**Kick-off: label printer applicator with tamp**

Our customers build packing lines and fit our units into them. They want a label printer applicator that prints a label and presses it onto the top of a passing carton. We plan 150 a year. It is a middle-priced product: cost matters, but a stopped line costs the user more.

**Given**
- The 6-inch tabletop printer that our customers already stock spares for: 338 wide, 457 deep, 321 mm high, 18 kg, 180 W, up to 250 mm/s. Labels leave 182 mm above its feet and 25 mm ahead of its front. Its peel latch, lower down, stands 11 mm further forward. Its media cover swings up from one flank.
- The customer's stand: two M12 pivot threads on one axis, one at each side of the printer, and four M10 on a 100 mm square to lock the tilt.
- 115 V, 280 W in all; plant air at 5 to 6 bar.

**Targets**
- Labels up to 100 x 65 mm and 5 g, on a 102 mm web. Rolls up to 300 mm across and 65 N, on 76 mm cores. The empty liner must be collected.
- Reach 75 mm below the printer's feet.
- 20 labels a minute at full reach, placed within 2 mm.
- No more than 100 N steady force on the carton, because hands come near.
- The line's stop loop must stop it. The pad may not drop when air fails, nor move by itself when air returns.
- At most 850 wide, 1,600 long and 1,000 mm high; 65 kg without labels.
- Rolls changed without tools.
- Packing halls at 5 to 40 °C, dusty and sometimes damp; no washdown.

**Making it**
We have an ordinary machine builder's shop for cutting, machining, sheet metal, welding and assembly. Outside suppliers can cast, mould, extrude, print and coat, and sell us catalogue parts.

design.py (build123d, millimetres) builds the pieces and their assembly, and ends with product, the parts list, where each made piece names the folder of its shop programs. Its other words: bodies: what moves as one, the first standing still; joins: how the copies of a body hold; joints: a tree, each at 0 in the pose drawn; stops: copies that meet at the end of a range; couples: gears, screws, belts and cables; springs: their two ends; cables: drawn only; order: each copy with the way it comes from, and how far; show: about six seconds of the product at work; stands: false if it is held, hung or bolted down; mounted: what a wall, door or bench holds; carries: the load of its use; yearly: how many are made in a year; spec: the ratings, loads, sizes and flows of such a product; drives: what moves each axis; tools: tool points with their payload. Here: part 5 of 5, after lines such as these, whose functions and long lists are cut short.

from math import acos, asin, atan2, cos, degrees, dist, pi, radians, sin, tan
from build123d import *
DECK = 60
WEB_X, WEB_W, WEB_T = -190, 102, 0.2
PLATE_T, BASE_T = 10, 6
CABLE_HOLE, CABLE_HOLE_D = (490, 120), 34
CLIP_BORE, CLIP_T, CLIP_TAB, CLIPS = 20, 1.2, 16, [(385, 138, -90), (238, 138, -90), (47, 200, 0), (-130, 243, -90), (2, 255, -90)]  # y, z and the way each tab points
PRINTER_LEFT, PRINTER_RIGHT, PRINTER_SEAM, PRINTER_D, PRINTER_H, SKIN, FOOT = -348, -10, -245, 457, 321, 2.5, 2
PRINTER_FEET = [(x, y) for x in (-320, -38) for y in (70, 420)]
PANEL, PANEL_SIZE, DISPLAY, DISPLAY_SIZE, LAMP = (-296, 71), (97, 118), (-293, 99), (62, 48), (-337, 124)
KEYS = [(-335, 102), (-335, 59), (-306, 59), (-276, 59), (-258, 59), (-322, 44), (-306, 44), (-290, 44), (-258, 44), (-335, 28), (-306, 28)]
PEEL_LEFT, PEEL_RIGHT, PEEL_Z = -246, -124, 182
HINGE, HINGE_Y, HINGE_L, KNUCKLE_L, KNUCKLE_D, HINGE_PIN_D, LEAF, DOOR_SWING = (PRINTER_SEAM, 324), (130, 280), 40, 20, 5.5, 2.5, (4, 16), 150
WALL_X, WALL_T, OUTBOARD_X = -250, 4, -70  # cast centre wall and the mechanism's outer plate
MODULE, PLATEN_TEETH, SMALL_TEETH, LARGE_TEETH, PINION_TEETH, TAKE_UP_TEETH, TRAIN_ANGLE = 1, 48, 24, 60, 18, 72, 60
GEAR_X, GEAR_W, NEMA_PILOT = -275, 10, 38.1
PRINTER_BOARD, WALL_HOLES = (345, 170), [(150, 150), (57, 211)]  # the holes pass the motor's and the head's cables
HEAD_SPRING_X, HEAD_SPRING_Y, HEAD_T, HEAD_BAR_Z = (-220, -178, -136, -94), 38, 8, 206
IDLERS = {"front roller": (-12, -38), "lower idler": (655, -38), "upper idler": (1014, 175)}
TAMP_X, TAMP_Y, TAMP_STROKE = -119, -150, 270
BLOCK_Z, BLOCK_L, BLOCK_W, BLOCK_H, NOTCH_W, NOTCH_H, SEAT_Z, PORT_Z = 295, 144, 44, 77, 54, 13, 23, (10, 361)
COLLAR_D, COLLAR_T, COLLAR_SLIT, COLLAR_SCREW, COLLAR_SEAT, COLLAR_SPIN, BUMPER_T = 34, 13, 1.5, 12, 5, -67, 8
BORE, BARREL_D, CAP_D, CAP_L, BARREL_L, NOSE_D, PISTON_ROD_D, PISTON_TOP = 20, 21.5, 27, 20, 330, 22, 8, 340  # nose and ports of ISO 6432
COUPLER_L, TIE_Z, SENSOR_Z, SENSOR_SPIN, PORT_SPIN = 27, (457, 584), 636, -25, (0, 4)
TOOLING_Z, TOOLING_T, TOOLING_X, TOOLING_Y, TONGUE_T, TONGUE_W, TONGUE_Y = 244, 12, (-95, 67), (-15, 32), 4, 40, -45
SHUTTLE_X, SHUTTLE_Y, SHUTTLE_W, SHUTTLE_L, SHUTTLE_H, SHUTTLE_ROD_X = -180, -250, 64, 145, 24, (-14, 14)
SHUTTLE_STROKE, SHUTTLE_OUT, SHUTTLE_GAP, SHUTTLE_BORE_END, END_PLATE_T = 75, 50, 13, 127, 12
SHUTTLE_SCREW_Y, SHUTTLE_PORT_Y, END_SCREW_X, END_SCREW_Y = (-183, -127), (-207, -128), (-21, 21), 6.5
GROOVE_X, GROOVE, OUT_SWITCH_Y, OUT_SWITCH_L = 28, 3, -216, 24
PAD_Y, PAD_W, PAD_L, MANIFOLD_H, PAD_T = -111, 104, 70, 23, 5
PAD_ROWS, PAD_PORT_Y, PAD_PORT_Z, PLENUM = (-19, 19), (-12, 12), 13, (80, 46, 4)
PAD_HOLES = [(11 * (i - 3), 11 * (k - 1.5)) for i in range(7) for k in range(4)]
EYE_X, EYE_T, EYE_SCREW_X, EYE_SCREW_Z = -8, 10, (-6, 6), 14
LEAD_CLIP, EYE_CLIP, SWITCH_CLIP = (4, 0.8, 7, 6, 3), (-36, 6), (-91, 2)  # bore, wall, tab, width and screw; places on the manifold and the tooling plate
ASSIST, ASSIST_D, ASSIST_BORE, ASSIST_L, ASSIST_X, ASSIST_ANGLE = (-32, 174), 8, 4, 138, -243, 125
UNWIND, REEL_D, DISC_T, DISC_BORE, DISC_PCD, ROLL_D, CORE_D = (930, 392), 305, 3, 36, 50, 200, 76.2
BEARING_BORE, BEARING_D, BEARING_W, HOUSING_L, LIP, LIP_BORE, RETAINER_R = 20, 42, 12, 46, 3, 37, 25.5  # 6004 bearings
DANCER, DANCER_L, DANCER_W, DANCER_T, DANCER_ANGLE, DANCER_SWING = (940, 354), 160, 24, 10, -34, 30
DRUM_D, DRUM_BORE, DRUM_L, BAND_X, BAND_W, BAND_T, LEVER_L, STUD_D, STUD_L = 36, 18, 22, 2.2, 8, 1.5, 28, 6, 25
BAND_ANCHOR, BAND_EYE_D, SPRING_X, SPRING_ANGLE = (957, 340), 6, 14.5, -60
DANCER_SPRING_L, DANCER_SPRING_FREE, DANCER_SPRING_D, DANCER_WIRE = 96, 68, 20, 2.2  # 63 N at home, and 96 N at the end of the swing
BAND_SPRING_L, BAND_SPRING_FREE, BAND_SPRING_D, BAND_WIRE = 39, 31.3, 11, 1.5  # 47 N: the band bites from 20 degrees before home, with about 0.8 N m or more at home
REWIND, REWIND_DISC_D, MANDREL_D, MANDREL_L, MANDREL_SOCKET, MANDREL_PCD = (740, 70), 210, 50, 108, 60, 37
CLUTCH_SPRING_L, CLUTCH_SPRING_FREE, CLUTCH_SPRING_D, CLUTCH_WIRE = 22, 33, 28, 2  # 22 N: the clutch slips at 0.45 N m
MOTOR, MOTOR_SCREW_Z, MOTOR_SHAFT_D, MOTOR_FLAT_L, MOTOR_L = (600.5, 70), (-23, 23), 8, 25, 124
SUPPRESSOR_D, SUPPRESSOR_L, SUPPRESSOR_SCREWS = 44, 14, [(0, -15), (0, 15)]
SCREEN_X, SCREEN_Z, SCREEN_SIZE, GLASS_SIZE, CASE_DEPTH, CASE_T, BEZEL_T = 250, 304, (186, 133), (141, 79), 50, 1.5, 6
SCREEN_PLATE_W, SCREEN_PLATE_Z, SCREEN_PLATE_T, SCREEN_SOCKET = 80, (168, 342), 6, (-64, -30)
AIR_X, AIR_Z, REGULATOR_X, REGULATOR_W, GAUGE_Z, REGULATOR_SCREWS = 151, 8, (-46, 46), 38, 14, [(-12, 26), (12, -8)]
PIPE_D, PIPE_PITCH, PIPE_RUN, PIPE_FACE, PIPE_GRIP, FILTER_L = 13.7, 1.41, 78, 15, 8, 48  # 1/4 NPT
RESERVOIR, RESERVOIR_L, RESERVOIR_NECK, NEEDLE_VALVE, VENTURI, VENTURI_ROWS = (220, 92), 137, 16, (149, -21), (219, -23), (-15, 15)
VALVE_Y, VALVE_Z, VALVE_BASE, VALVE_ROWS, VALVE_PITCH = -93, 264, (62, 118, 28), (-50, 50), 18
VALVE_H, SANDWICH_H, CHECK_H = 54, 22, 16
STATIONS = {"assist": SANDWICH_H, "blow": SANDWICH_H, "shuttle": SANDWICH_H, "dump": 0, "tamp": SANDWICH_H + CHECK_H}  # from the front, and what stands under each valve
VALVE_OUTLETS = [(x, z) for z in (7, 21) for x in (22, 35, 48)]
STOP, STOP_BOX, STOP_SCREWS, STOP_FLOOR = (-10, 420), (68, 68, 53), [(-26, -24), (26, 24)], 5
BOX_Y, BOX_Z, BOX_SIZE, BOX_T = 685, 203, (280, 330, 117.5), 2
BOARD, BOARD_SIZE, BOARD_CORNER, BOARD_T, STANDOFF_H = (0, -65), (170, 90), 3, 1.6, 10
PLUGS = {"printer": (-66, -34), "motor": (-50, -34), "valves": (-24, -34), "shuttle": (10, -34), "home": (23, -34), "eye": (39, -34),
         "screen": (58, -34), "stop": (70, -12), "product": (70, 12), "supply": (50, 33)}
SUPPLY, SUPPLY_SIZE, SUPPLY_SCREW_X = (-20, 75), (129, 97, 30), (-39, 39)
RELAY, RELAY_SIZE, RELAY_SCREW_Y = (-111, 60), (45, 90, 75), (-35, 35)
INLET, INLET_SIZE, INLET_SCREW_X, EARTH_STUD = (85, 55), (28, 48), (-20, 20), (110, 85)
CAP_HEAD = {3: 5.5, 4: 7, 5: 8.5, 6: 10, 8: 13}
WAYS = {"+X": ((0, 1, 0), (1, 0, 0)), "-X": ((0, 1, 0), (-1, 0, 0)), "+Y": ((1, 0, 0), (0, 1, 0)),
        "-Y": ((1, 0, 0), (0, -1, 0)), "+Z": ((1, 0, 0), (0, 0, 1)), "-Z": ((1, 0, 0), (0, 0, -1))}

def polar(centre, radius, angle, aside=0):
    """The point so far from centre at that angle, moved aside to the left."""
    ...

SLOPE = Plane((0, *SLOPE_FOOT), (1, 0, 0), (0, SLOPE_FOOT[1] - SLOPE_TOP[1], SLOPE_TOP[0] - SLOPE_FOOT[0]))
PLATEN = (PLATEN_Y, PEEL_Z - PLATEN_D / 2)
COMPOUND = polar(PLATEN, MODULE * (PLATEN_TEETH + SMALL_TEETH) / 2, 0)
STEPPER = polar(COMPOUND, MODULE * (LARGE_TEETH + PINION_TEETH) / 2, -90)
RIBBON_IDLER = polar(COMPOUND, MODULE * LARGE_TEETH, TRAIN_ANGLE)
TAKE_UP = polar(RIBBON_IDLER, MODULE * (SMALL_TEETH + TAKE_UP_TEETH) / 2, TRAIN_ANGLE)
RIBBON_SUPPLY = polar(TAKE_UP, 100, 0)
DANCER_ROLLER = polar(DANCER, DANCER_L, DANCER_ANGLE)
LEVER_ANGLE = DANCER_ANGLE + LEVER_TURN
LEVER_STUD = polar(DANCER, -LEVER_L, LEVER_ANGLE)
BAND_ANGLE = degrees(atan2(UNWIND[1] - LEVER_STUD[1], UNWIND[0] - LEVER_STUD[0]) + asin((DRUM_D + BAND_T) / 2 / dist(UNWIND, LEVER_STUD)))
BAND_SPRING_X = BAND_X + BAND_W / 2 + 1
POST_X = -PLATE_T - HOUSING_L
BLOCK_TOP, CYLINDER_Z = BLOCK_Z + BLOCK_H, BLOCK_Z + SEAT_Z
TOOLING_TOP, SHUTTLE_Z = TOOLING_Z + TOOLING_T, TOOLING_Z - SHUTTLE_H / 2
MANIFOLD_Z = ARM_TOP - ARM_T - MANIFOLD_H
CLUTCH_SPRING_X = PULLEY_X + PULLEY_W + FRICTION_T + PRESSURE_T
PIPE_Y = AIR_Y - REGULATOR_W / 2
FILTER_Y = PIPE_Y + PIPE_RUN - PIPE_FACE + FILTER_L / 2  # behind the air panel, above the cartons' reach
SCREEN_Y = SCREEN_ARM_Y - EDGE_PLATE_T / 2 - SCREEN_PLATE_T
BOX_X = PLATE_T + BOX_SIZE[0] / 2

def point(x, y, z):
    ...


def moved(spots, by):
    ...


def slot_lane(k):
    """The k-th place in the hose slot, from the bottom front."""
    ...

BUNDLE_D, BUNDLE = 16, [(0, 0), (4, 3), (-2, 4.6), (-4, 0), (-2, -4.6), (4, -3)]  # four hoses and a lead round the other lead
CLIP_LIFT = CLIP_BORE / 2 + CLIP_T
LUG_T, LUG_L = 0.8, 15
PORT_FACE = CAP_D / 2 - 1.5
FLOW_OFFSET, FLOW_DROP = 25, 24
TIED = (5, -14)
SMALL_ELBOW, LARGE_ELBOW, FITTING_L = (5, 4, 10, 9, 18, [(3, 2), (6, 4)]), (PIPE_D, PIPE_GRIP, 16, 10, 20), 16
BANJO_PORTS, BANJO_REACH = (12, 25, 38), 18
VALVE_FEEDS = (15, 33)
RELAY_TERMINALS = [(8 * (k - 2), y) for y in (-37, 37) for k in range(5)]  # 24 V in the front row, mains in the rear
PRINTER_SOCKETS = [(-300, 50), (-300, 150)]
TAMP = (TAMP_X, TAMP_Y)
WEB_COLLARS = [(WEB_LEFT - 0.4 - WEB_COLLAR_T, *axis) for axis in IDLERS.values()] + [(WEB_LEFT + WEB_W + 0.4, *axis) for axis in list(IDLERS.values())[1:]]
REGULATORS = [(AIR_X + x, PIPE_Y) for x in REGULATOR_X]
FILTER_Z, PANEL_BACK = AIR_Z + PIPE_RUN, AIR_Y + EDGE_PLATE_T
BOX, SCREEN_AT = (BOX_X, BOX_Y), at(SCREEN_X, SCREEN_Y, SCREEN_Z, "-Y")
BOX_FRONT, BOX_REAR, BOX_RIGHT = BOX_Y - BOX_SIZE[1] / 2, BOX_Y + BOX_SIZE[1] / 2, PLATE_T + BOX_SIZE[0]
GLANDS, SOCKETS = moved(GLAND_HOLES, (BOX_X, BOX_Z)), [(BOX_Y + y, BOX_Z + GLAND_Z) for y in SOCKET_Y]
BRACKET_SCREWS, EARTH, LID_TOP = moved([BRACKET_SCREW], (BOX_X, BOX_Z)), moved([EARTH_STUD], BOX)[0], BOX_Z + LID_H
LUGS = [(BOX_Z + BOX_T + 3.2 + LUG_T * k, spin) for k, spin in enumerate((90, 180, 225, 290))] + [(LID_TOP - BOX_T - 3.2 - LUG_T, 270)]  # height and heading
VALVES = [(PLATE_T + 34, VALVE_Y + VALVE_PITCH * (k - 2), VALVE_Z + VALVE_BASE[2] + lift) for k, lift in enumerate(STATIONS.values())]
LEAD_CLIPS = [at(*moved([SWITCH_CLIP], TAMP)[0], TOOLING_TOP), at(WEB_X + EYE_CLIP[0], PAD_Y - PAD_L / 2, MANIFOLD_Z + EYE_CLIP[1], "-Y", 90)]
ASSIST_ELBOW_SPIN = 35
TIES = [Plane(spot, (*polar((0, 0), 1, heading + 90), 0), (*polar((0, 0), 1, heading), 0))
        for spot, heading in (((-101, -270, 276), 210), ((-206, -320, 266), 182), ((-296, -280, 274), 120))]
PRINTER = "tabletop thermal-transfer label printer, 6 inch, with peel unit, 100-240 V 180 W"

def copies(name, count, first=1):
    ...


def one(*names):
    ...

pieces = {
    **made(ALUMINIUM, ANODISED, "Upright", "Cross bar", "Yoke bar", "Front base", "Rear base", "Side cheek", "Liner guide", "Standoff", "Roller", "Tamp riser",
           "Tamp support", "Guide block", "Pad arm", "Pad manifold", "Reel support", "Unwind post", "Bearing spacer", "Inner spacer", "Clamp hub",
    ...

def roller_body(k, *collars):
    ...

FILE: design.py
bodies = {
    "frame": ["Upright-1"],
    "slide": [*one("Tooling plate", "Tamp piston", "Rod coupler", "Jam nut", "Shuttle body", "Shuttle bumper", "Out switch", "Tongue screw", "Shuttle screw"),
              *one("Lead clip", "Small clip screw"), *copies("Bundle tie", 2, 2),
              *[c for name in ("Guide rod", "Rod lock washer", "Rod screw", "Bumper", "Stop collar", "Collar screw", "Shuttle seal", "Shuttle washer", "Tube elbow") for c in copies(name, 2)]],
    "pad": [*one("Shuttle rods", "Pad arm", "Pad manifold", "Pad face", "Pad eye", "Thrust plate"), *copies("Pad screw", 4), "Lead clip-2", "Small clip screw-2",
            *[c for name in ("Arm screw", "Manifold screw", "Pad fitting", "Eye screw", "Thrust screw") for c in copies(name, 2)]],
    "unwind": [*one("Unwind shaft", "Core hub", "Hub insert", "Hub set screw", "Clamp hub", "Clamp handle", "Label roll", "Brake drum", "Set screw", "Inner spacer"),
               *copies("Reel disc", 2), *copies("Disc screw", 8), *copies("Ball plunger", 2), *copies("Plunger ball", 2), *copies("Bearing inner", 2)],
    "dancer": [*one("Dancer pivot", "Dancer arm", "Dancer screw", "Brake lever", "Anchor stud"), *copies("Set screw", 2, 2),
               "Roller axle-4", "Roller spacer-4", "Axle washer-4", "Axle screw-4"],
    "front roller": roller_body(1, 1), "lower idler": roller_body(2, 2, 4), "upper idler": roller_body(3, 3, 5), "dancer roller": roller_body(4),
    "rewind": [*one("Rewind shaft", "Mandrel", "Rewind disc", "Liner clasp", "Clutch hub", "Clutch pulley", "Pressure plate", "Clutch spring",
                    "Pulley bush", "Clutch key", "Clutch washer", "Clutch nut"), *copies("Friction disc", 2), *copies("Disc screw", 3, 9),
               *copies("Bearing inner", 2, 3), "Inner spacer-2", "Hub set screw-2", "Set screw-4"],
    "rewind motor": [*one("Gearmotor shaft", "Motor pulley"), "Set screw-5"],
    "platen": one("Platen", "Platen gear"),
    "compound gear": one("Compound gear"),
    "stepper": one("Stepper rotor"),
    "ribbon gear": one("Ribbon gear"),
    "ribbon take-up": [*one("Spindle gear", "Spindle clutch", "Spent ribbon"), "Ribbon spindle-2"],
    "ribbon supply": one("Ribbon spindle", "Ribbon encoder", "Ribbon roll"),
    "media cover": one("Printer door", "Printer window"),
}


def hinge(name, x, axis, on="frame", **more):
    return {"name": name, "type": "hinge", "on": on, "moves": name, "at": point(x, *axis), "axis": [1, 0, 0], **more}


def put(way, travel, *names):
    return {"put": [c for name in names for c in ([name] if isinstance(name, str) else name)],
            "from": list(WAYS[way][1]) if isinstance(way, str) else way, "travel": travel}


def begin(*names):
    return {"put": list(names)}


def laid(how, *names):
    return {"put": list(names), "in_place": how}


def group(name, way, travel, *steps):
    return [{"group": name, "steps": list(steps)}, put(way, travel, "@" + name)]


def bearing_steps(k, shaft):
    """Both bearings are pressed onto the shaft by their inner rings; then they slide into the housing, and two screws keep them."""
    bearing = lambda n: put("+X", 150, f"Bearing outer-{n}", f"Bearing inner-{n}")
    return [*group(f"spindle {k}", "-X", 150, begin(shaft), bearing(2 * k - 1), put("+X", 150, f"Inner spacer-{k}"), put("+X", 150, f"Bearing spacer-{k}"), bearing(2 * k)),
            put("-X", 15, copies("Bearing screw", 2, 2 * k - 1))]


def roller_steps(k, *collars):
    fitted = [step for c in collars for step in group(f"collar {c}", "-X", 160, begin(f"Web collar-{c}"), put("-Z", 10, f"Collar insert-{c}"))]
    fitted += [put("-Z", 10, f"Collar set screw-{c}") for c in collars]
    return [put("-X", 230, f"Roller spacer-{k}"),
            *group(f"roller {k}", "-X", 215, begin(f"Roller-{k}"), put("-X", 20, f"Bush-{2 * k - 1}"), put("+X", 20, f"Bush-{2 * k}"), *fitted),
            put("-X", 10, f"Axle washer-{k}"), put("-X", 20, f"Axle screw-{k}")]


def slanted(angle, plane):
    u, v = [round(c, 4) for c in polar((0, 0), 1, angle)]
    return [u, v, 0] if plane == "XY" else [0, u, v]

PRINTER_PARTS = [c for name, piece in pieces.items() if piece.get("bought") == PRINTER
                 for c in copies(name, {"Key": len(KEYS), "Head spring": len(HEAD_SPRING_X), "Platen bearing": 2, "Ribbon spindle": 2, "Cover pin": 2}.get(name, 1))]
PRINTER_COVERS = ["Printer skirt-1", *bodies["media cover"], *copies("Cover pin", 2)]

# Set screws, axle screws and all screws on the slide go in with medium threadlocker, and pipe threads with sealant.
order = [
    begin("Upright-1"), put("+X", 15, one("Cable grommet", "Slot edging"), copies("Riser pin", 2)), put("+X", 20, "Hose grip-1"),
    put("-X", 30, copies("Cross bar", 2), "Yoke bar-1"), put("+X", 35, copies("Bar screw", 6)),
    put("+Z", 20, "Front base-1"), put("+Z", 20, "Rear base-1"), put("+Z", 25, copies("Base screw", 18)),
    put("+Z", 20, one("Side cheek", "Liner guide")), put("-Z", 55, one("Yoke screw", "Cheek screw")), put("+Z", 20, copies("Guide screw", 2)),
    put("-X", 20, copies("Printer locator", 2)), put("-X", 30, copies("Locator screw", 4)),
    put("+X", 20, one("Screen arm", "Air panel")), put("-X", 35, copies("Edge screw", 6)),

    *group("rewind spindle", "-X", 110, begin("Rewind housing-1"), *bearing_steps(2, "Rewind shaft-1")),
    put("+X", 30, copies("Housing screw", 4)), put("+X", 100, "Clutch hub-1"), put("+Y", 10, "Set screw-4"),
    put("+X", 70, "Friction disc-1"), *group("clutch pulley", "+X", 70, begin("Clutch pulley-1"), put("+X", 15, "Pulley bush-1")),
    put("+X", 70, "Friction disc-2"), put("+Y", 10, "Clutch key-1"), put("+X", 70, "Pressure plate-1"),
    *[put("+X", 70, c) for c in one("Clutch spring", "Clutch washer", "Clutch nut")],
    *group("mandrel", "-X", 80, begin("Mandrel-1"), put("+X", 10, "Rewind disc-1"), put("+X", 20, copies("Disc screw", 3, 9))),
    put("+Y", 20, "Hub set screw-2"), put("-X", 130, "Liner clasp-1"),
    put("-X", 60, one("Gearmotor", "Gearmotor shaft")), put("+X", 10, copies("Motor washer", 2)), put("+X", 30, copies("Motor screw", 2)),
    put("-X", 20, "Motor suppressor-1"), put("-X", 25, copies("Suppressor screw", 2)),
    put("+X", 35, "Motor pulley-1"), put("+Z", 10, "Set screw-5"), laid("wound", "Belt-1"),
    put("+X", 90, "Belt cover-1"), put("+X", 5, copies("Cover lock washer", 4)), put("+X", 20, copies("Cover screw", 4)),

    *group("unwind", "-X", 30, begin("Unwind post-1"), *bearing_steps(1, "Unwind shaft-1"), put("-X", 20, "Bush-9", copies("Stop pin", 2)), put("+X", 20, "Bush-10"),
           put("+X", 20, "Reel support-1"), put("+X", 35, copies("Post screw", 4)),
           put("-X", 80, "Dancer pivot-1"), put("-X", 20, "Dancer arm-1"), put(slanted(DANCER_ANGLE + 180, "YZ"), 10, "Set screw-2"),
           put("+X", 20, "Brake lever-1"), put(slanted(LEVER_ANGLE, "YZ"), 10, "Set screw-3"),
           put("-X", 20, "Roller axle-4"), put("+X", 30, "Dancer screw-1"), *roller_steps(4),
           put("+X", 35, "Brake drum-1"), put("+Z", 10, "Set screw-1"),
           laid("wound", "Brake band-1"), put("+X", 40, copies("Anchor stud", 3)), put("+X", 20, "Band spring-1"), put("+X", 20, "Dancer spring-1")),
    put("-X", 10, copies("Reel washer", 4)), put("-X", 30, copies("Reel screw", 4)),
    put("-X", 20, copies("Standoff", 3)), put("-X", 20, copies("Roller axle", 3)), put("+X", 100, copies("Standoff screw", 3)),
    *roller_steps(1, 1), *roller_steps(2, 4, 2), *roller_steps(3, 5, 3),
    *group("inner reel", "-X", 170, begin("Core hub-1"), put("+Z", 30, "Hub insert-1"), put("+X", 10, "Reel disc-1"), put("+X", 20, copies("Disc screw", 4)),
           put("-Y", 30, one("Ball plunger", "Plunger ball")), put("+Y", 30, "Ball plunger-2", "Plunger ball-2")),
    put("+Z", 30, "Hub set screw-1"), put("-X", 170, "Label roll-1"),
    *group("outer reel", "-X", 70, begin("Clamp hub-1"), put("+X", 10, "Reel disc-2"), put("+X", 20, copies("Disc screw", 4, 5)), put("-Z", 50, "Clamp handle-1")),

    *group("box", "+X", 20, begin("Control box-1"), put("+Y", 10, copies("Clinch nut", 2)), put("-Y", 10, copies("Clinch nut", 2, 3)),
           put("-Z", 20, copies("Board standoff", 6)), put("+Z", 60, copies("Corner bracket", 2)),
           put("-Y", 20, "Corner screw-1"), put("+Y", 12, "Corner nut-1"), put("+Y", 20, "Corner screw-2"), put("-Y", 12, "Corner nut-2")),
    put("+X", 5, copies("Box lock washer", 2)), put("+X", 20, copies("Box screw", 2), copies("Bracket screw", 2)),
    put("-Y", 15, copies("Gland", len(GLANDS))), put("+Y", 15, copies("Gland nut", len(GLANDS))),
    put("+X", 20, copies("Line socket", 2)), put("-X", 15, copies("Gland nut", 2, len(GLANDS) + 1)),
    put("+Y", 40, "Mains inlet-1"), put("+Y", 20, copies("Inlet screw", 2)), put("-Y", 12, copies("Inlet nut", 2)),
    put("-Z", 25, "Earth stud-1"), *[put("+Z", 20, c) for c in ("Earth nut-1", *copies("Earth lug", 4), "Lug nut-1")],
    put("+Z", 130, one("Power supply", "Controller board", "Safety relay")), put("-Z", 5, copies("Supply lock washer", 2)),
    put("-Z", 12, copies("Supply screw", 2), copies("Relay screw", 2)), put("+Z", 12, copies("Board screw", 6)),
    *group("lid", "+Z", 30, begin("Box lid-1"), put("-Z", 30, "Lid gasket-1"), put("+Z", 25, "Earth stud-2"), *[put("-Z", 20, c) for c in ("Earth nut-2", "Earth lug-5", "Lug nut-2")]),
    put("-Y", 5, copies("Lid lock washer", 2)), put("-Y", 15, copies("Lid screw", 2)), put("+Y", 5, copies("Lid lock washer", 2, 3)), put("+Y", 15, copies("Lid screw", 2, 3)),

    put("-Y", 45, "Needle valve-1"), put("+Y", 10, "Venturi-1"), put("-Y", 30, copies("Venturi screw", 2)),
    *group("air set", "-Y", 30, begin("Pipe tee-1"), put("-X", 15, "Reverse regulator-1"), put("+X", 15, "Regulator-1"),
           put("-X", 15, "Regulator elbow-1"), put("+X", 15, "Regulator elbow-2"), put("+Z", 15, "Pipe nipple-1"), put("+Z", 15, "Pipe elbow-1"),
           put("+Y", 15, "Pipe nipple-2"), put("-Y", 15, one("Gauge", "Gauge dial")), put("-Y", 15, "Gauge-2", "Gauge dial-2")),
    put("+Y", 5, copies("Regulator washer", 4)), put("+Y", 30, copies("Regulator screw", 4)),
    put("+Y", 15, one("Filter head", "Filter bowl")), put("+Y", 15, "Air coupling-1"), put("-Y", 30, one("Reservoir", "Reservoir cap")), put("+Y", 15, "Banjo-1"),
    put("+X", 20, "Valve base-1", copies("Valve", len(STATIONS)), copies("Valve regulator", 4), "Check plate-1"), put("+X", 80, copies("Valve screw", 2)),
    put("+X", 20, one("Stop box", "Stop button")), put("+X", 70, copies("Stop box screw", 2)),
    *group("screen", "-Y", 20, begin("Screen case-1"), put("-Y", 60, one("Touch panel", "Touch glass")), put("+Y", 10, "Screen plate-1"), put("+Y", 25, copies("Screen screw", 4))),
    put("-Y", 25, copies("Plate screw", 4)), put("+Y", 15, "Screen plug-1"),
    put("+X", 10, copies("Cable clip", len(CLIPS))), put("+X", 5, copies("Clip washer", len(CLIPS))), put("+X", 15, copies("Clip screw", len(CLIPS))),

    *group("printer", "+Z", 340, begin(*[c for c in PRINTER_PARTS if c not in PRINTER_COVERS]),
           {"put": one("Stepper", "Stepper rotor"), "path": [[30, 0, 0], [0, 110, 0], [230, 0, 0]]},
           {"put": copies("Stepper screw", 4), "path": [[66, 0, 0], [0, 110, 0], [200, 0, 0]]},
           put("+X", 180, one("Ribbon roll", "Spent ribbon")), laid("threaded", "Ribbon-1"), put("+X", 250, "Printer skirt-1"), put("+Z", 180, bodies["media cover"]),
           put("-Y", 45, copies("Cover pin", 2))),
    put("-Z", 25, copies("Printer screw", 4)),
    put("-Y", 15, "Assist clamp-1"), put("+X", 25, copies("Clamp screw", 2)),
    *group("assist", "-X", 150, begin("Assist tube-1"), put("-X", 12, "Tube plug-1")), put("-Z", 10, "Tube set screw-1"), put("+X", 10, "Assist elbow-1"),

    *group("tamp", "-X", 20, begin("Guide block-1"), put("+Z", 30, copies("Guide bush", 2)), put("-Z", 30, copies("Guide bush", 2, 3)),
           put("+Z", 15, copies("Bush screw", 2)), put("-Z", 15, copies("Bush screw", 2, 3)), put("+X", 15, copies("Block dowel", 2)),
           put("+X", 20, "Tamp support-1"), put("+X", 40, copies("Block screw", 4)),
           *group("riser", "+X", 20, begin("Tamp riser-1"), put("-X", 15, copies("Support dowel", 2)), put("+Z", 25, "Jack screw-1")), put("+X", 50, copies("Support screw", 2)),
           put("+Z", 120, one("Tamp cylinder", "Tamp piston", "Home switch")), put("-Z", 45, "Nose nut-1"), put("-Z", 25, "Jam nut-1"), put("-Z", 25, "Rod coupler-1"),
           put("-Z", 20, "Tooling plate-1"), put("+Z", 130, copies("Guide rod", 2)), put("-Z", 15, copies("Rod lock washer", 2)), put("-Z", 35, copies("Rod screw", 2)),
           put("+Z", 60, copies("Bumper", 2)), put("+Z", 50, copies("Stop collar", 2)), put(slanted(COLLAR_SPIN - 90, "XY"), 25, copies("Collar screw", 2)),
           *[put(slanted(spin - 90, "XY"), 25, f"Flow control-{k}") for k, spin in enumerate(PORT_SPIN, 1)],
           put("-Z", 15, one("Shuttle body", "Shuttle rods", "Shuttle bumper", "Out switch"), copies("Shuttle seal", 2)),
           put("+Z", 5, copies("Shuttle washer", 2)), put("+Z", 25, one("Tongue screw", "Shuttle screw")),
           put("-X", 12, copies("Tube elbow", 2)), put("+Z", 10, "Lead clip-1"), put("+Z", 12, "Small clip screw-1")),
    put("-X", 5, copies("Riser washer", 4)), put("-X", 40, copies("Riser screw", 4)),
    *group("pad", "-Z", 15, begin("Pad manifold-1"), put("-Z", 10, "Pad face-1"), put("-Z", 20, copies("Pad screw", 4)), put("-X", 15, copies("Pad fitting", 2)),
           put("-Y", 10, "Pad eye-1"), put("-Y", 25, copies("Eye screw", 2)), put("-Y", 10, "Lead clip-2"), put("-Y", 12, "Small clip screw-2"),
           put("+Z", 10, "Pad arm-1"), put("+Z", 20, copies("Manifold screw", 2)), put("+Z", 10, "Thrust plate-1"), put("+Z", 12, copies("Thrust screw", 2))),
    put("-Z", 25, copies("Arm screw", 2)), laid("tied", *copies("Cable tie", 2), *copies("Bundle tie", len(TIES))),
    laid("threaded", "Web-1"),
]

# Supply rails
#   115 V, 2.5 A: mains inlet (switch, 6.3 A slow fuse) to the power supply, and from its terminals through two contacts of the safety relay to the printer.
#   Earth: from the inlet to the box's stud, and from there to the power supply, the printer, the lid and the base.
#   24 V, 4.5 A: power supply to the safety relay's coils, and to the board's supply plug, through a 3.15 A fuse.
#   24 V switched, 1.7 A: the same rail after the relay's third contact (stop plug); it feeds every valve and the rewind motor.
#   5 V, 0.1 A: the board's regulator, for the microcontroller and the RS-485 driver.
# Stop
#   The stop button (stop cable) and the line's loop (line socket 1) lie in series in the relay's two channels. Either one cuts the printer's mains,
#   the rewind motor and every coil. The dump valve vents the cylinders' supply; the shuttle is left without air, and the pilot checks hold the tamp where it is,
#   as they do when the air fails. After a stop the air comes back slowly, and nothing moves until the operator starts it on the screen.
# Air, 6 bar: coupling, filter and tee, which feeds the left regulator from its right and the right one from its left
#   Left regulator, 3 bar: dump valve, then the two 5/3 valves. Sandwich regulators, whose range ends at 2 bar, feed the shuttle and the tamp's down port.
#   Right regulator, 4.5 bar: reservoir, then needle valve and ejector, and the blow and assist valves, each behind its own sandwich regulator at 1 bar.
#   The blow valve is a 2/2 with no exhaust port: at rest it seals the pad, and the ejector draws only through the face, 10 kPa or more under a label.
# Drives and sensors
#   rewind gearmotor, 0.83 A (3 A at the start): transistor Q1, by the motor cable to the suppressor on the motor's end, and two short leads from there.
#   tamp down and up, shuttle in and out, blow and assist coils, 0.125 A each: transistors Q2 to Q7, by the valve cable; the dump valve's hangs on the switched rail itself.
#   platen stepper, print head and ribbon encoder: the printer's own board; start and end of print pass by the printer link.
#   home switch, out switch, pad eye and product sensor (line socket 2): 24 V inputs, each by its own cable.
#     The tamp goes down only when the out switch says that the pad is clear of the printer.
#   touchscreen: 24 V and RS-485, by the screen cable.
NORTH, SOUTH, EAST, WEST, RISE, FALL = (0, 1, 0), (0, -1, 0), (1, 0, 0), (-1, 0, 0), (0, 0, 1), (0, 0, -1)
BLACK_HOSE, CLEAR_HOSE, GREY_LEAD = "black rubber", "#e4e2d2 plastic", "#b9bcc0 plastic"


def cable(d, finish, *way):
    """way: points (x, y, z), each with its heading if it has one; a body's name holds for the points after it."""
    stops, body = [], "frame"
    for step in way:
        if isinstance(step, str):
            body = step
        else:
            stops.append((body, point(*step[:3]), step[3:]))
    through = []
    for k, (body, spot, heading) in enumerate(stops):
        chords = [Vector(*b[1]) - Vector(*a[1]) for a, b in zip(stops[max(k - 1, 0):k + 1], stops[max(k, 1):k + 2])]
        heading = Vector(*heading[0]) if heading else sum((c.normalized() for c in chords), Vector()).normalized()
        through.append([body, spot, [round(c, 3) for c in heading]])
    return {"d": d, "finish": finish, "through": through}


def through_slot(k):
    return [(x, *slot_lane(k), WEST) for x in (PLATE_T + 3, -3)]


def from_valve(k):
    x, z = VALVE_OUTLETS[k]
    return (PLATE_T + x, VALVE_Y - VALVE_BASE[1] / 2 - 2, VALVE_Z + z, SOUTH), *through_slot(5 - k % 3 + 3 * (k // 3))


def free_loop(k):
    """The k-th of six lines, tied together, that bow out from the hose grip to the slide. Only their ends are fast: the shuttle's lines are 520 long
    for a span of 375 at full stroke, and the pad's 535 for 465, so nothing slides in the slot."""
    first, *others = [(*tie.from_local_coords(BUNDLE[k]), tuple(tie.z_dir)) for tie in TIES]
    return first, "slide", *others


def in_lead_clip(k, heading):
    x, y, z = (LEAD_CLIPS[k] * Pos(0, 0, LEAD_CLIP[0] / 2 + LEAD_CLIP[1])).position
    return x, y, z - DECK, heading


def in_clip(k, lane, y=None, z=None):
    """A place in clip k, or in line with it: lane 0 is the middle, and lanes 1 to 6 lie round it."""
    out, aside = polar((0, 0), 6.6 * bool(lane), 60 * lane)
    x, y, z = PLATE_T + CLIP_LIFT + out, y or CLIPS[k][0], z or CLIPS[k][1]
    return (x, y, z + aside, SOUTH) if CLIPS[k][2] else (x, y + aside, z, RISE)


def up_the_leg(lane):
    """Straight up past the screen arm's edge, and over it to the clip that holds the lines clear."""
    return in_clip(1, lane, 100), in_clip(2, lane), in_clip(2, lane, z=CLIPS[2][1] + 19), in_clip(4, lane)


def to_clips(gland, lane):
    """From a gland to the clips under the upright's gap."""
    return (GLANDS[gland][0] / 2 + 12, 462, 190), in_clip(0, lane), in_clip(1, lane)


def loom(name, gland, lane):
    return *from_board(name, gland), *to_clips(gland, lane)


def plug(name):
    return BOX_X + BOARD[0] + PLUGS[name][0], BOX_Y + BOARD[1] + PLUGS[name][1], BOX_Z + STANDOFF_H + BOARD_T + 7


def out_by(k):
    x, z = GLANDS[k]
    return (x, BOX_FRONT + 14, z, SOUTH), (x, BOX_FRONT - 30, z, SOUTH)


def from_board(name, k):
    """From a plug on the board out through gland k."""
    return (*plug(name), RISE), *out_by(k)


def relay(k):
    return *moved(RELAY_TERMINALS, moved([RELAY], BOX)[0])[k], BOX_Z + BOX_T + RELAY_SIZE[2] - 17


def terminal(k):
    return BOX_X + SUPPLY[0] + SUPPLY_SIZE[0] / 2 - 7, BOX_Y + SUPPLY[1] + 9.5 * k, BOX_Z + BOX_T + 18


def printer_plug(u, v):
    return WALL_X - 20, PRINTER_BOARD[0] + u, PRINTER_BOARD[1] - v, EAST


def on_suppressor(angle, way):
    """A terminal on the suppressor's rim; way is 1 for a wire that leaves it, and -1 for one that arrives."""
    return -MOTOR_L - SUPPRESSOR_L / 2, *polar(MOTOR, SUPPRESSOR_D / 2, angle), (0, *polar((0, 0), way, angle))


def inlet_tab(k):
    return BOX_X + INLET[0] + 8 * k, BOX_REAR - 28, BOX_Z + INLET[1] + 10


def lug_end(k, way):
    """The end of the k-th earth lug; way is 1 for a wire that leaves it, and -1 for one that arrives."""
    z, spin = LUGS[k]
    return *polar(EARTH, LUG_L - 1, spin), z + LUG_T / 2, (*polar((0, 0), way, spin), 0)


CORD_END = (BOX_X - 55, BOX_Y + 90, BOX_Z + 50)
FLOW_ENDS = [(*polar(TAMP, PORT_FACE + FLOW_OFFSET, spin - 90), CYLINDER_Z + z - FLOW_DROP + 2, RISE) for z, spin in zip(PORT_Z, PORT_SPIN)]
SHUTTLE_ENDS = [(SHUTTLE_X - SHUTTLE_W / 2 - SMALL_ELBOW[3], y, SHUTTLE_Z + SMALL_ELBOW[4] - 2, FALL) for y in SHUTTLE_PORT_Y]
PAD_ENDS = [(WEB_X - PAD_W / 2 - FITTING_L + 2, PAD_Y + y, MANIFOLD_Z + PAD_PORT_Z, EAST) for y in PAD_PORT_Y]
REGULATOR_ENDS = [(REGULATORS[0][0] - REGULATOR_W / 2 - LARGE_ELBOW[3], PIPE_Y, AIR_Z + LARGE_ELBOW[4] - 2, RISE),
                  (REGULATORS[1][0] + REGULATOR_W / 2 + LARGE_ELBOW[3], PIPE_Y - LARGE_ELBOW[4] + 2, AIR_Z, SOUTH)]
ASSIST_END = (ASSIST_X + ASSIST_L + SMALL_ELBOW[3], *polar(ASSIST, SMALL_ELBOW[4] - 2, ASSIST_ELBOW_SPIN + 90), (0, *polar((0, 0), 1, ASSIST_ELBOW_SPIN - 90)))
VALVE_FEED_ENDS = [(PLATE_T + x, VALVE_Y + VALVE_BASE[1] / 2 + 2, VALVE_Z + VALVE_BASE[2] / 2, SOUTH) for x in VALVE_FEEDS]
VENTURI_ENDS = [(VENTURI[0] + x, PANEL_BACK + 28, VENTURI[1]) for x in (-8, 8)]
BANJO_ENDS = [(RESERVOIR[0] - BANJO_REACH + 2, PANEL_BACK + z, RESERVOIR[1]) for z in BANJO_PORTS]
COIL_ENDS = [(x + 33, y + 4.5, z + VALVE_H - 30, RISE) for x, y, z in VALVES]
TERMINAL_BOX_X = PLATE_T + VALVE_BASE[0] + 6
HOSE_TIED, LEAD_TIED = (TAMP_X + TIED[0], TAMP_Y + TIED[1]), (TAMP_X - 1, TAMP_Y + TIED[1])

cables = [
    # tamp: down, up, and the home switch
    cable(6, BLACK_HOSE, *from_valve(4), (-60, -218, 277), (-97, -200, 283), (-106, -184, 325), (-111, -178, 375), *[(*HOSE_TIED, z, RISE) for z in TIE_Z], FLOW_ENDS[1]),
    cable(6, BLACK_HOSE, *from_valve(3), (-60, -212, 271), (-102, -200, 271), FLOW_ENDS[0]),
    cable(4, GREY_LEAD, *loom("home", 3, 2), *up_the_leg(2), in_clip(3, 2), (14, -170, 268), (18, -186, 292), (27, -207, 295, SOUTH), *through_slot(10), (-60, -212, 284), (-92, -192, 288),
          (-103, -178, 322), (-120, -176, 372), *[(*LEAD_TIED, z, RISE) for z in TIE_Z], (*polar(TAMP, BARREL_D / 2 + 5, SENSOR_SPIN - 90), SENSOR_Z, RISE)),
    # shuttle: in, out, and the out switch
    cable(6, BLACK_HOSE, *from_valve(1), *free_loop(1), (-310, -232, 284), (-282, -206, 299), (-243, -204, 282), SHUTTLE_ENDS[0]),
    cable(6, BLACK_HOSE, *from_valve(2), *free_loop(2), (-306, -205, 278), (-276, -155, 292), (-238, -132, 282), SHUTTLE_ENDS[1]),
    cable(4, BLACK_HOSE, *loom("shuttle", 4, 3), *up_the_leg(3), in_clip(3, 3), (15, -175, 247), (28, -206, 268), *through_slot(1), *free_loop(0), (-292, -200, 280), (-250, -140, 274),
          (-224, -122, 265), in_lead_clip(0, SOUTH), (SHUTTLE_X - GROOVE_X, OUT_SWITCH_Y + OUT_SWITCH_L - 3, TOOLING_Z, (0, -0.6, -0.8))),
    # pad: blow, vacuum and the eye
    cable(6, CLEAR_HOSE, *from_valve(5), *free_loop(5), (-305, -205, 257), "pad", (-292, -152, 222), PAD_ENDS[0]),
    cable(6, CLEAR_HOSE, (*VENTURI_ENDS[0], NORTH), (160, 315, 10), (110, 300, 60), (70, 235, 120), *up_the_leg(5), in_clip(3, 5), (25, -160, 252), (24, -170, 284), (34, -205, 303, SOUTH), *through_slot(9),
          *free_loop(4), (-302, -195, 264), "pad", (-297, -130, 226), PAD_ENDS[1]),
    cable(4, BLACK_HOSE, *loom("eye", 5, 4), *up_the_leg(4), in_clip(3, 4), (19, -178, 240), (31, -213, 264), *through_slot(0), *free_loop(3), (-298, -210, 250),
          "pad", (-272, -165, 206), in_lead_clip(1, EAST), (WEB_X + EYE_X - 10, PAD_Y - PAD_L / 2 - EYE_T / 2, MANIFOLD_Z + EYE_CLIP[1], EAST)),
    # assist air, behind the tooling plate
    cable(6, BLACK_HOSE, *from_valve(0), (-30, -208, 268), (-30, -175, 252), (-28, -100, 244), (-68, -62, 230), ASSIST_END),
    # regulated air
    cable(6, CLEAR_HOSE, REGULATOR_ENDS[0], (55, 165, 105), *up_the_leg(1)[:3], VALVE_FEED_ENDS[0]),
    cable(6, CLEAR_HOSE, REGULATOR_ENDS[1], (230, 146, 16), (224, 136, 42), (190, 136, 60), (130, 150, 58), (78, 170, 105), (100, 215, 126), (*BANJO_ENDS[0], EAST)),
    cable(6, CLEAR_HOSE, (*BANJO_ENDS[1], WEST), (130, 236, 125), (60, 190, 140), *up_the_leg(6)[:3], VALVE_FEED_ENDS[1]),
    cable(4, CLEAR_HOSE, (*BANJO_ENDS[2], WEST), (184, 262, 35), (NEEDLE_VALVE[0], PANEL_BACK + 20, NEEDLE_VALVE[1], SOUTH)),
    cable(4, CLEAR_HOSE, (NEEDLE_VALVE[0] + 2, PANEL_BACK + 12, NEEDLE_VALVE[1], EAST), (175, 262, -36), (208, 290, -36), (*VENTURI_ENDS[1], SOUTH)),
    # valves, screen, rewind motor and printer link
    cable(7, BLACK_HOSE, *loom("valves", 6, 0), *up_the_leg(0)[:3], (44, 20, 256), (88, -26, 260), (114, -66, 274, SOUTH), (TERMINAL_BOX_X + 6, VALVE_Y, VALVE_Z + VALVE_BASE[2] / 2, WEST)),
    *[cable(3, BLACK_HOSE, (TERMINAL_BOX_X, end[1], VALVE_Z + VALVE_BASE[2], RISE), end) for end in COIL_ENDS],
    cable(6, BLACK_HOSE, *loom("screen", 7, 6), (110, 150, 215), (SCREEN_X + SCREEN_SOCKET[0], SCREEN_Y + 50, SCREEN_Z + SCREEN_SOCKET[1], SOUTH),
          (SCREEN_X + SCREEN_SOCKET[0], SCREEN_Y - CASE_T - 6, SCREEN_Z + SCREEN_SOCKET[1], SOUTH)),
    cable(5, BLACK_HOSE, *from_board("motor", 2), (70, 470, 150), (PLATE_T / 2, CABLE_HOLE[0] + 8, CABLE_HOLE[1], WEST), (-95, 515, 105), on_suppressor(150, -1)),
    *[cable(2.5, colour, on_suppressor(angle, 1), (-116, MOTOR[0] - 42, MOTOR[1] + drop, EAST), (-100, *polar(MOTOR, 26, angle), (0, *polar((0, 0), -1, angle))))
      for colour, angle, drop in (("red plastic", 180, 0), ("black plastic", 195, -11))],
    cable(6, GREY_LEAD, *from_board("printer", 1), (52, 468, 170), (PLATE_T / 2, CABLE_HOLE[0] - 4, CABLE_HOLE[1] + 7, WEST), (-250, 500, 140),
          (PRINTER_SOCKETS[1][0], PRINTER_D + 6, PRINTER_SOCKETS[1][1], SOUTH)),
    # mains
    cable(7, BLACK_HOSE, (*CORD_END, SOUTH), (85, 660, 255), (GLANDS[0][0], BOX_FRONT + 30, GLANDS[0][1], SOUTH), (GLANDS[0][0], BOX_FRONT - 28, GLANDS[0][1], SOUTH),
          (40, 462, 165), (PLATE_T / 2, CABLE_HOLE[0] - 4, CABLE_HOLE[1] - 7, WEST), (-250, 505, 62), (PRINTER_SOCKETS[0][0], PRINTER_D + 6, PRINTER_SOCKETS[0][1], SOUTH),
          (PRINTER_SOCKETS[0][0], 385, PRINTER_SOCKETS[0][1], SOUTH)),
    cable(2.5, "brown plastic", (*inlet_tab(-1), SOUTH), (*terminal(3), FALL)),
    cable(2.5, "blue plastic", (*inlet_tab(0), SOUTH), (*terminal(2), FALL)),
    cable(2.5, "green plastic", (*inlet_tab(1), SOUTH), (EARTH[0], EARTH[1] + 32, BOX_Z + 30), lug_end(0, -1)),
    cable(2.5, "green plastic", lug_end(1, 1), (212, EARTH[1], 240), (*terminal(1), FALL)),
    *[cable(2.5, colour, (*terminal(k), RISE), (120, terminal(k)[1], 305), (*relay(n), FALL))
      for colour, k, n in (("brown plastic", 3, 5), ("blue plastic", 2, 6), ("red plastic", -2, 0), ("black plastic", 0, 1))],
    *[cable(2.5, colour, (*CORD_END, NORTH), (76, 802, 284), (*relay(n), FALL)) for colour, n in (("brown plastic", 8), ("blue plastic", 9))],
    cable(2.5, "green plastic", (*CORD_END, NORTH), (150, 795, 262), (226, 745, 232), lug_end(2, -1)),
    cable(2.5, "green plastic", lug_end(3, 1), (EARTH[0], 670, BOX_Z + 60, RISE), lug_end(4, -1)),  # long enough to lay the lid beside the box
    cable(2.5, "green plastic", (EARTH[0] - CAP_HEAD[4] / 2, EARTH[1], BOX_Z - 2, WEST), (120, 640, 170), (40, 500, 135), (PLATE_T / 2, CABLE_HOLE[0] + 6, CABLE_HOLE[1] - 10, WEST),
          (-60, 490, 60), (-90, 480, -BASE_T), (PRINTER_FEET[3][0] - 5, PRINTER_FEET[3][1], -BASE_T - 1.5, EAST)),  # bonds the base
    # 24 V and the line's signals
    cable(2.5, "red plastic", (*terminal(-3), RISE), (198, 692, 255), (plug("supply")[0] - 2, *plug("supply")[1:], FALL)),
    cable(2.5, "black plastic", (*terminal(-1), RISE), (202, 700, 262), (plug("supply")[0] + 2, *plug("supply")[1:], FALL)),
    cable(4, GREY_LEAD, (*plug("product"), RISE), (BOX_RIGHT - 11, *SOCKETS[1], EAST)),
    # the safety relay: its contact in the 24 V rail, the line's loop and the stop button
    cable(4, GREY_LEAD, (*plug("stop"), RISE), (130, 660, 298), (*relay(2), FALL)),
    cable(4, GREY_LEAD, (BOX_RIGHT - 11, *SOCKETS[0], WEST), (140, 640, 292), (*relay(3), FALL)),
    cable(5, GREY_LEAD, (*relay(4), RISE), (78, 650, 296), *out_by(8), *to_clips(8, 1), (44, 105, 140), (42, 48, 200, RISE),
          (PLATE_T + STOP_BOX[2] / 2, STOP[0], STOP[1] - STOP_BOX[1] / 2 - 12, RISE)),
    # inside the printer: stepper, head, keys, link and supply
    cable(4, GREY_LEAD, (-215, STEPPER[0] + 28, STEPPER[1], NORTH), (WALL_X + WALL_T / 2, *WALL_HOLES[0], WEST), (-290, 200, 145), printer_plug(-90, 30)),
    cable(4, BLACK_HOSE, (-230, 51, PEEL_Z + HEAD_T, RISE), *[(x, *WALL_HOLES[1], WEST) for x in (WALL_X + WALL_T / 2, GEAR_X)], (-297, 82, 209, NORTH), (-294, 228, 201, NORTH), printer_plug(-90, -30)),
    cable(4, GREY_LEAD, (*SLOPE.from_local_coords((*PANEL, -1.5)), tuple(-SLOPE.z_dir)), (-305, 170, 200), printer_plug(-90, 0)),
    cable(4, GREY_LEAD, (PRINTER_SOCKETS[1][0], PRINTER_D - SKIN, PRINTER_SOCKETS[1][1], SOUTH), printer_plug(88, 0)),
    cable(4, "red plastic", (-300, 370, 60, RISE), printer_plug(88, 35)),
]


def from_lever(copy, x, angle, length):
    """An extension spring that hangs on the brake lever's stud."""
    near, far = [point(x, *polar(LEVER_STUD, STUD_D / 2 + reach, angle)) for reach in (0, length)]
    return {"copy": copy, "from": ["frame", far], "to": ["dancer", near]}


product = {
    "name": "Label printer applicator with dual-action tamp",
    "yearly": 150,
    "pieces": pieces,
    "bodies": bodies,
    "joins": [
        *[[f"Bush-{k}", f"Roller-{(k + 1) // 2}", "press"] for k in range(1, 9)],
        *[[c, "Unwind post-1", "press"] for c in copies("Bush", 2, 9) + copies("Stop pin", 2)],
        *[[f"Bearing inner-{k}", "Unwind shaft-1" if k < 3 else "Rewind shaft-1", "press"] for k in range(1, 5)],
        *[[c, "Guide block-1", "press"] for c in copies("Guide bush", 4) + copies("Block dowel", 2)],
        *[[c, "Control box-1", "press"] for c in copies("Clinch nut", 4) + copies("Board standoff", 6)],
        ["Pulley bush-1", "Clutch pulley-1", "press"],
        *[[f"Collar insert-{k}", f"Web collar-{k}", "press"] for k in range(1, len(WEB_COLLARS) + 1)],
        *[[c, "Core hub-1", "press"] for c in one("Hub insert") + copies("Ball plunger", 2)],
        *[[c, "Upright-1", "press"] for c in copies("Riser pin", 2)],
        *[[c, "Tamp riser-1", "press"] for c in copies("Support dowel", 2)],
        ["Hose grip-1", "Slot edging-1", "press"],
        ["Lid gasket-1", "Box lid-1", "glue"],
        *[[f"Stop collar-{k}", f"Guide rod-{k}", "clamp"] for k in (1, 2)],
        *[[f"Bumper-{k}", f"Guide rod-{k}", "press"] for k in (1, 2)],
        *[[c, "Tamp cylinder-1", "tie"] for c in copies("Cable tie", 2)],
        ["Home switch-1", "Tamp cylinder-1", "clamp"],
        ["Clamp hub-1", "Unwind shaft-1", "clamp"],
        ["Liner clasp-1", "Mandrel-1", "clamp"],
        # The ribbon's cores are pushed over sprung ribs on their spindles
        ["Ribbon roll-1", "Ribbon spindle-1", "linked"],
        ["Spent ribbon-1", "Ribbon spindle-2", "linked"],
        # These come joined in their bought units, by threads, rings and screws that are their makers' own
        ["Touch glass-1", "Touch panel-1", "glue"],
        *[[c, "Printer cover-1", "press"] for c in copies("Cover pin", 2)],
        ["Reservoir cap-1", "Reservoir-1", "crimp"],
        ["Shuttle bumper-1", "Shuttle body-1", "glue"],
        *[[c, "Shuttle body-1", "press"] for c in copies("Shuttle seal", 2)],
        *[[f"Gauge dial-{k}", f"Gauge-{k}", "press"] for k in (1, 2)],
    ],
    "joints": [
        {"name": "tamp", "type": "slide", "on": "frame", "moves": "slide", "at": point(*TAMP, BLOCK_Z), "axis": [0, 0, -1], "range": [0, TAMP_STROKE]},
        {"name": "shuttle", "type": "slide", "on": "slide", "moves": "pad", "at": point(SHUTTLE_X, SHUTTLE_Y, SHUTTLE_Z), "axis": [0, -1, 0],
         "range": [-SHUTTLE_OUT, SHUTTLE_STROKE - SHUTTLE_OUT]},
        hinge("unwind", POST_X, UNWIND),
        hinge("dancer", POST_X, DANCER, range=[-DANCER_SWING, 0]),
        *[hinge(name, WEB_X, axis) for name, axis in IDLERS.items()],
        hinge("dancer roller", WEB_X, DANCER_ROLLER, "dancer"),
        hinge("rewind", -HOUSING_L / 2, REWIND), hinge("rewind motor", 0, MOTOR),
        hinge("platen", WEB_X, PLATEN), hinge("compound gear", GEAR_X, COMPOUND), hinge("stepper", WALL_X, STEPPER),
        hinge("ribbon gear", GEAR_X, RIBBON_IDLER), hinge("ribbon take-up", WALL_X, TAKE_UP), hinge("ribbon supply", WALL_X, RIBBON_SUPPLY),
        {"name": "media cover", "type": "hinge", "on": "frame", "moves": "media cover", "at": point(HINGE[0], HINGE_Y[0], HINGE[1]), "axis": [0, -1, 0], "range": [0, DOOR_SWING]},
    ],
    "stops": [
        {"joint": "tamp", "at": 0, "between": ["Tamp piston-1", "Tamp cylinder-1"]},
        {"joint": "tamp", "at": TAMP_STROKE, "between": ["Bumper-1", "Guide bush-1"]},
        *[{"joint": "shuttle", "at": end, "between": ["Shuttle rods-1", "Shuttle body-1"]} for end in (-SHUTTLE_OUT, SHUTTLE_STROKE - SHUTTLE_OUT)],
        {"joint": "media cover", "at": 0, "between": ["Printer door-1", "Printer skirt-1"]},
        {"joint": "media cover", "at": DOOR_SWING, "between": ["Printer door-1", "Printer cover-1"]},
        {"joint": "dancer", "at": 0, "between": ["Dancer arm-1", "Stop pin-1"]},
        {"joint": "dancer", "at": -DANCER_SWING, "between": ["Dancer arm-1", "Stop pin-2"]},
    ],
    "couples": [
        {"follows": "rewind motor", "drive": "rewind", "between": ["Motor pulley-1", "Clutch pulley-1"], "belt": "Belt-1"},
        {"follows": "compound gear", "drive": "platen", "ratio": -PLATEN_TEETH / SMALL_TEETH, "between": ["Compound gear-1", "Platen gear-1"]},
        {"follows": "stepper", "drive": "compound gear", "ratio": -LARGE_TEETH / PINION_TEETH, "between": ["Stepper rotor-1", "Compound gear-1"]},
        {"follows": "ribbon gear", "drive": "compound gear", "ratio": -1, "between": ["Ribbon gear-1", "Compound gear-1"]},
        {"follows": "ribbon take-up", "drive": "ribbon gear", "ratio": -SMALL_TEETH / TAKE_UP_TEETH, "between": ["Spindle gear-1", "Ribbon gear-1"]},
    ],
    "springs": [from_lever("Dancer spring-1", SPRING_X, SPRING_ANGLE, DANCER_SPRING_L),
                # Past 20 degrees of swing this one hangs slack and the brake is off; its closed loops stay in the band's eye and under the stud's head
                from_lever("Band spring-1", BAND_SPRING_X, BAND_ANGLE, BAND_SPRING_L),
                {"copy": "Clutch spring-1", "from": ["rewind", point(CLUTCH_SPRING_X, *REWIND)], "to": ["rewind", point(CLUTCH_SPRING_X + CLUTCH_SPRING_L, *REWIND)]}],

    # The tamp lifts its 33 N slide with 79 N at 3 bar, and with 158 N at 6. Its down port and the shuttle get 2 bar at most, whatever the knobs are set to:
    # the pad presses with 63 N and its weight, too little to crush a hand under it or under a collar. Its brake is the pilot checks.
    # The rewind gives what its clutch passes.
    "drives": [
        {"joint": "tamp", "by": ["Tamp cylinder-1", "Tamp piston-1"], "rated": 63, "peak": 158, "speed": 360, "brake": True},
        {"joint": "shuttle", "by": ["Shuttle body-1", "Shuttle rods-1"], "rated": 94, "peak": 126, "speed": 300, "brake": False},
        {"joint": "platen", "by": ["Stepper-1", "Stepper rotor-1"], "rated": 1.6, "peak": 4, "speed": 1430, "brake": False},
        {"joint": "rewind", "by": ["Gearmotor-1", "Gearmotor shaft-1"], "rated": 0.45, "peak": 0.6, "speed": 640, "brake": False},
    ],
    "tools": [{"on": "Pad face-1", "at": point(WEB_X, PAD_Y, MANIFOLD_Z - PAD_T), "payload_kg": 0.005}],
    "cables": cables,
    "order": order,
    "show": [
        {"move": {"shuttle": -SHUTTLE_OUT}, "seconds": 0.6},
        {"move": {"platen": 400, "rewind": 160, "unwind": 40, "dancer": -18, "ribbon supply": -133, "front roller": 400, "lower idler": 400,
                  "upper idler": -400, "dancer roller": -400}, "seconds": 1.2},
        {"move": {"shuttle": SHUTTLE_STROKE - SHUTTLE_OUT, "dancer": 0}, "seconds": 0.8},
        {"move": {"tamp": TAMP_STROKE}, "seconds": 1.3},
        {"move": {"tamp": 0}, "seconds": 1.3},
        {"move": {"shuttle": 0}, "seconds": 0.6},
    ],
    "stands": False,
    "mounted": ["Upright-1"],
    "carries": [{"on": ["Core hub-1"], "newtons": 65}],  # a full roll of labels
    "spec": {"grams": 50300, "volts": 115, "watts": 280, "loads": [{"on": "Pad face-1", "newtons": 100, "way": [0, 0, 1]}], "flows": [
        {"of": "air", "bar": 6, "bore": 4, "in": point(AIR_X, FILTER_Y + FILTER_L / 2 + 70, FILTER_Z),
         "out": point(REGULATOR_ENDS[0][0], PIPE_Y, AIR_Z + LARGE_ELBOW[4] - 13)},
        {"of": "air", "bar": 1, "bore": 0.8, "in": point(ASSIST_X + ASSIST_L - 10, *ASSIST), "out": point(WEB_X, *polar(ASSIST, ASSIST_D / 2 - 1, ASSIST_ANGLE))},
        {"of": "air", "bar": 1, "bore": 1.2, "in": point(WEB_X - PAD_W / 2 - 4, *PAD_ENDS[0][1:3]), "out": point(*moved(PAD_HOLES, (WEB_X, PAD_Y))[0], MANIFOLD_Z - PAD_T / 2)},
    ]},
}
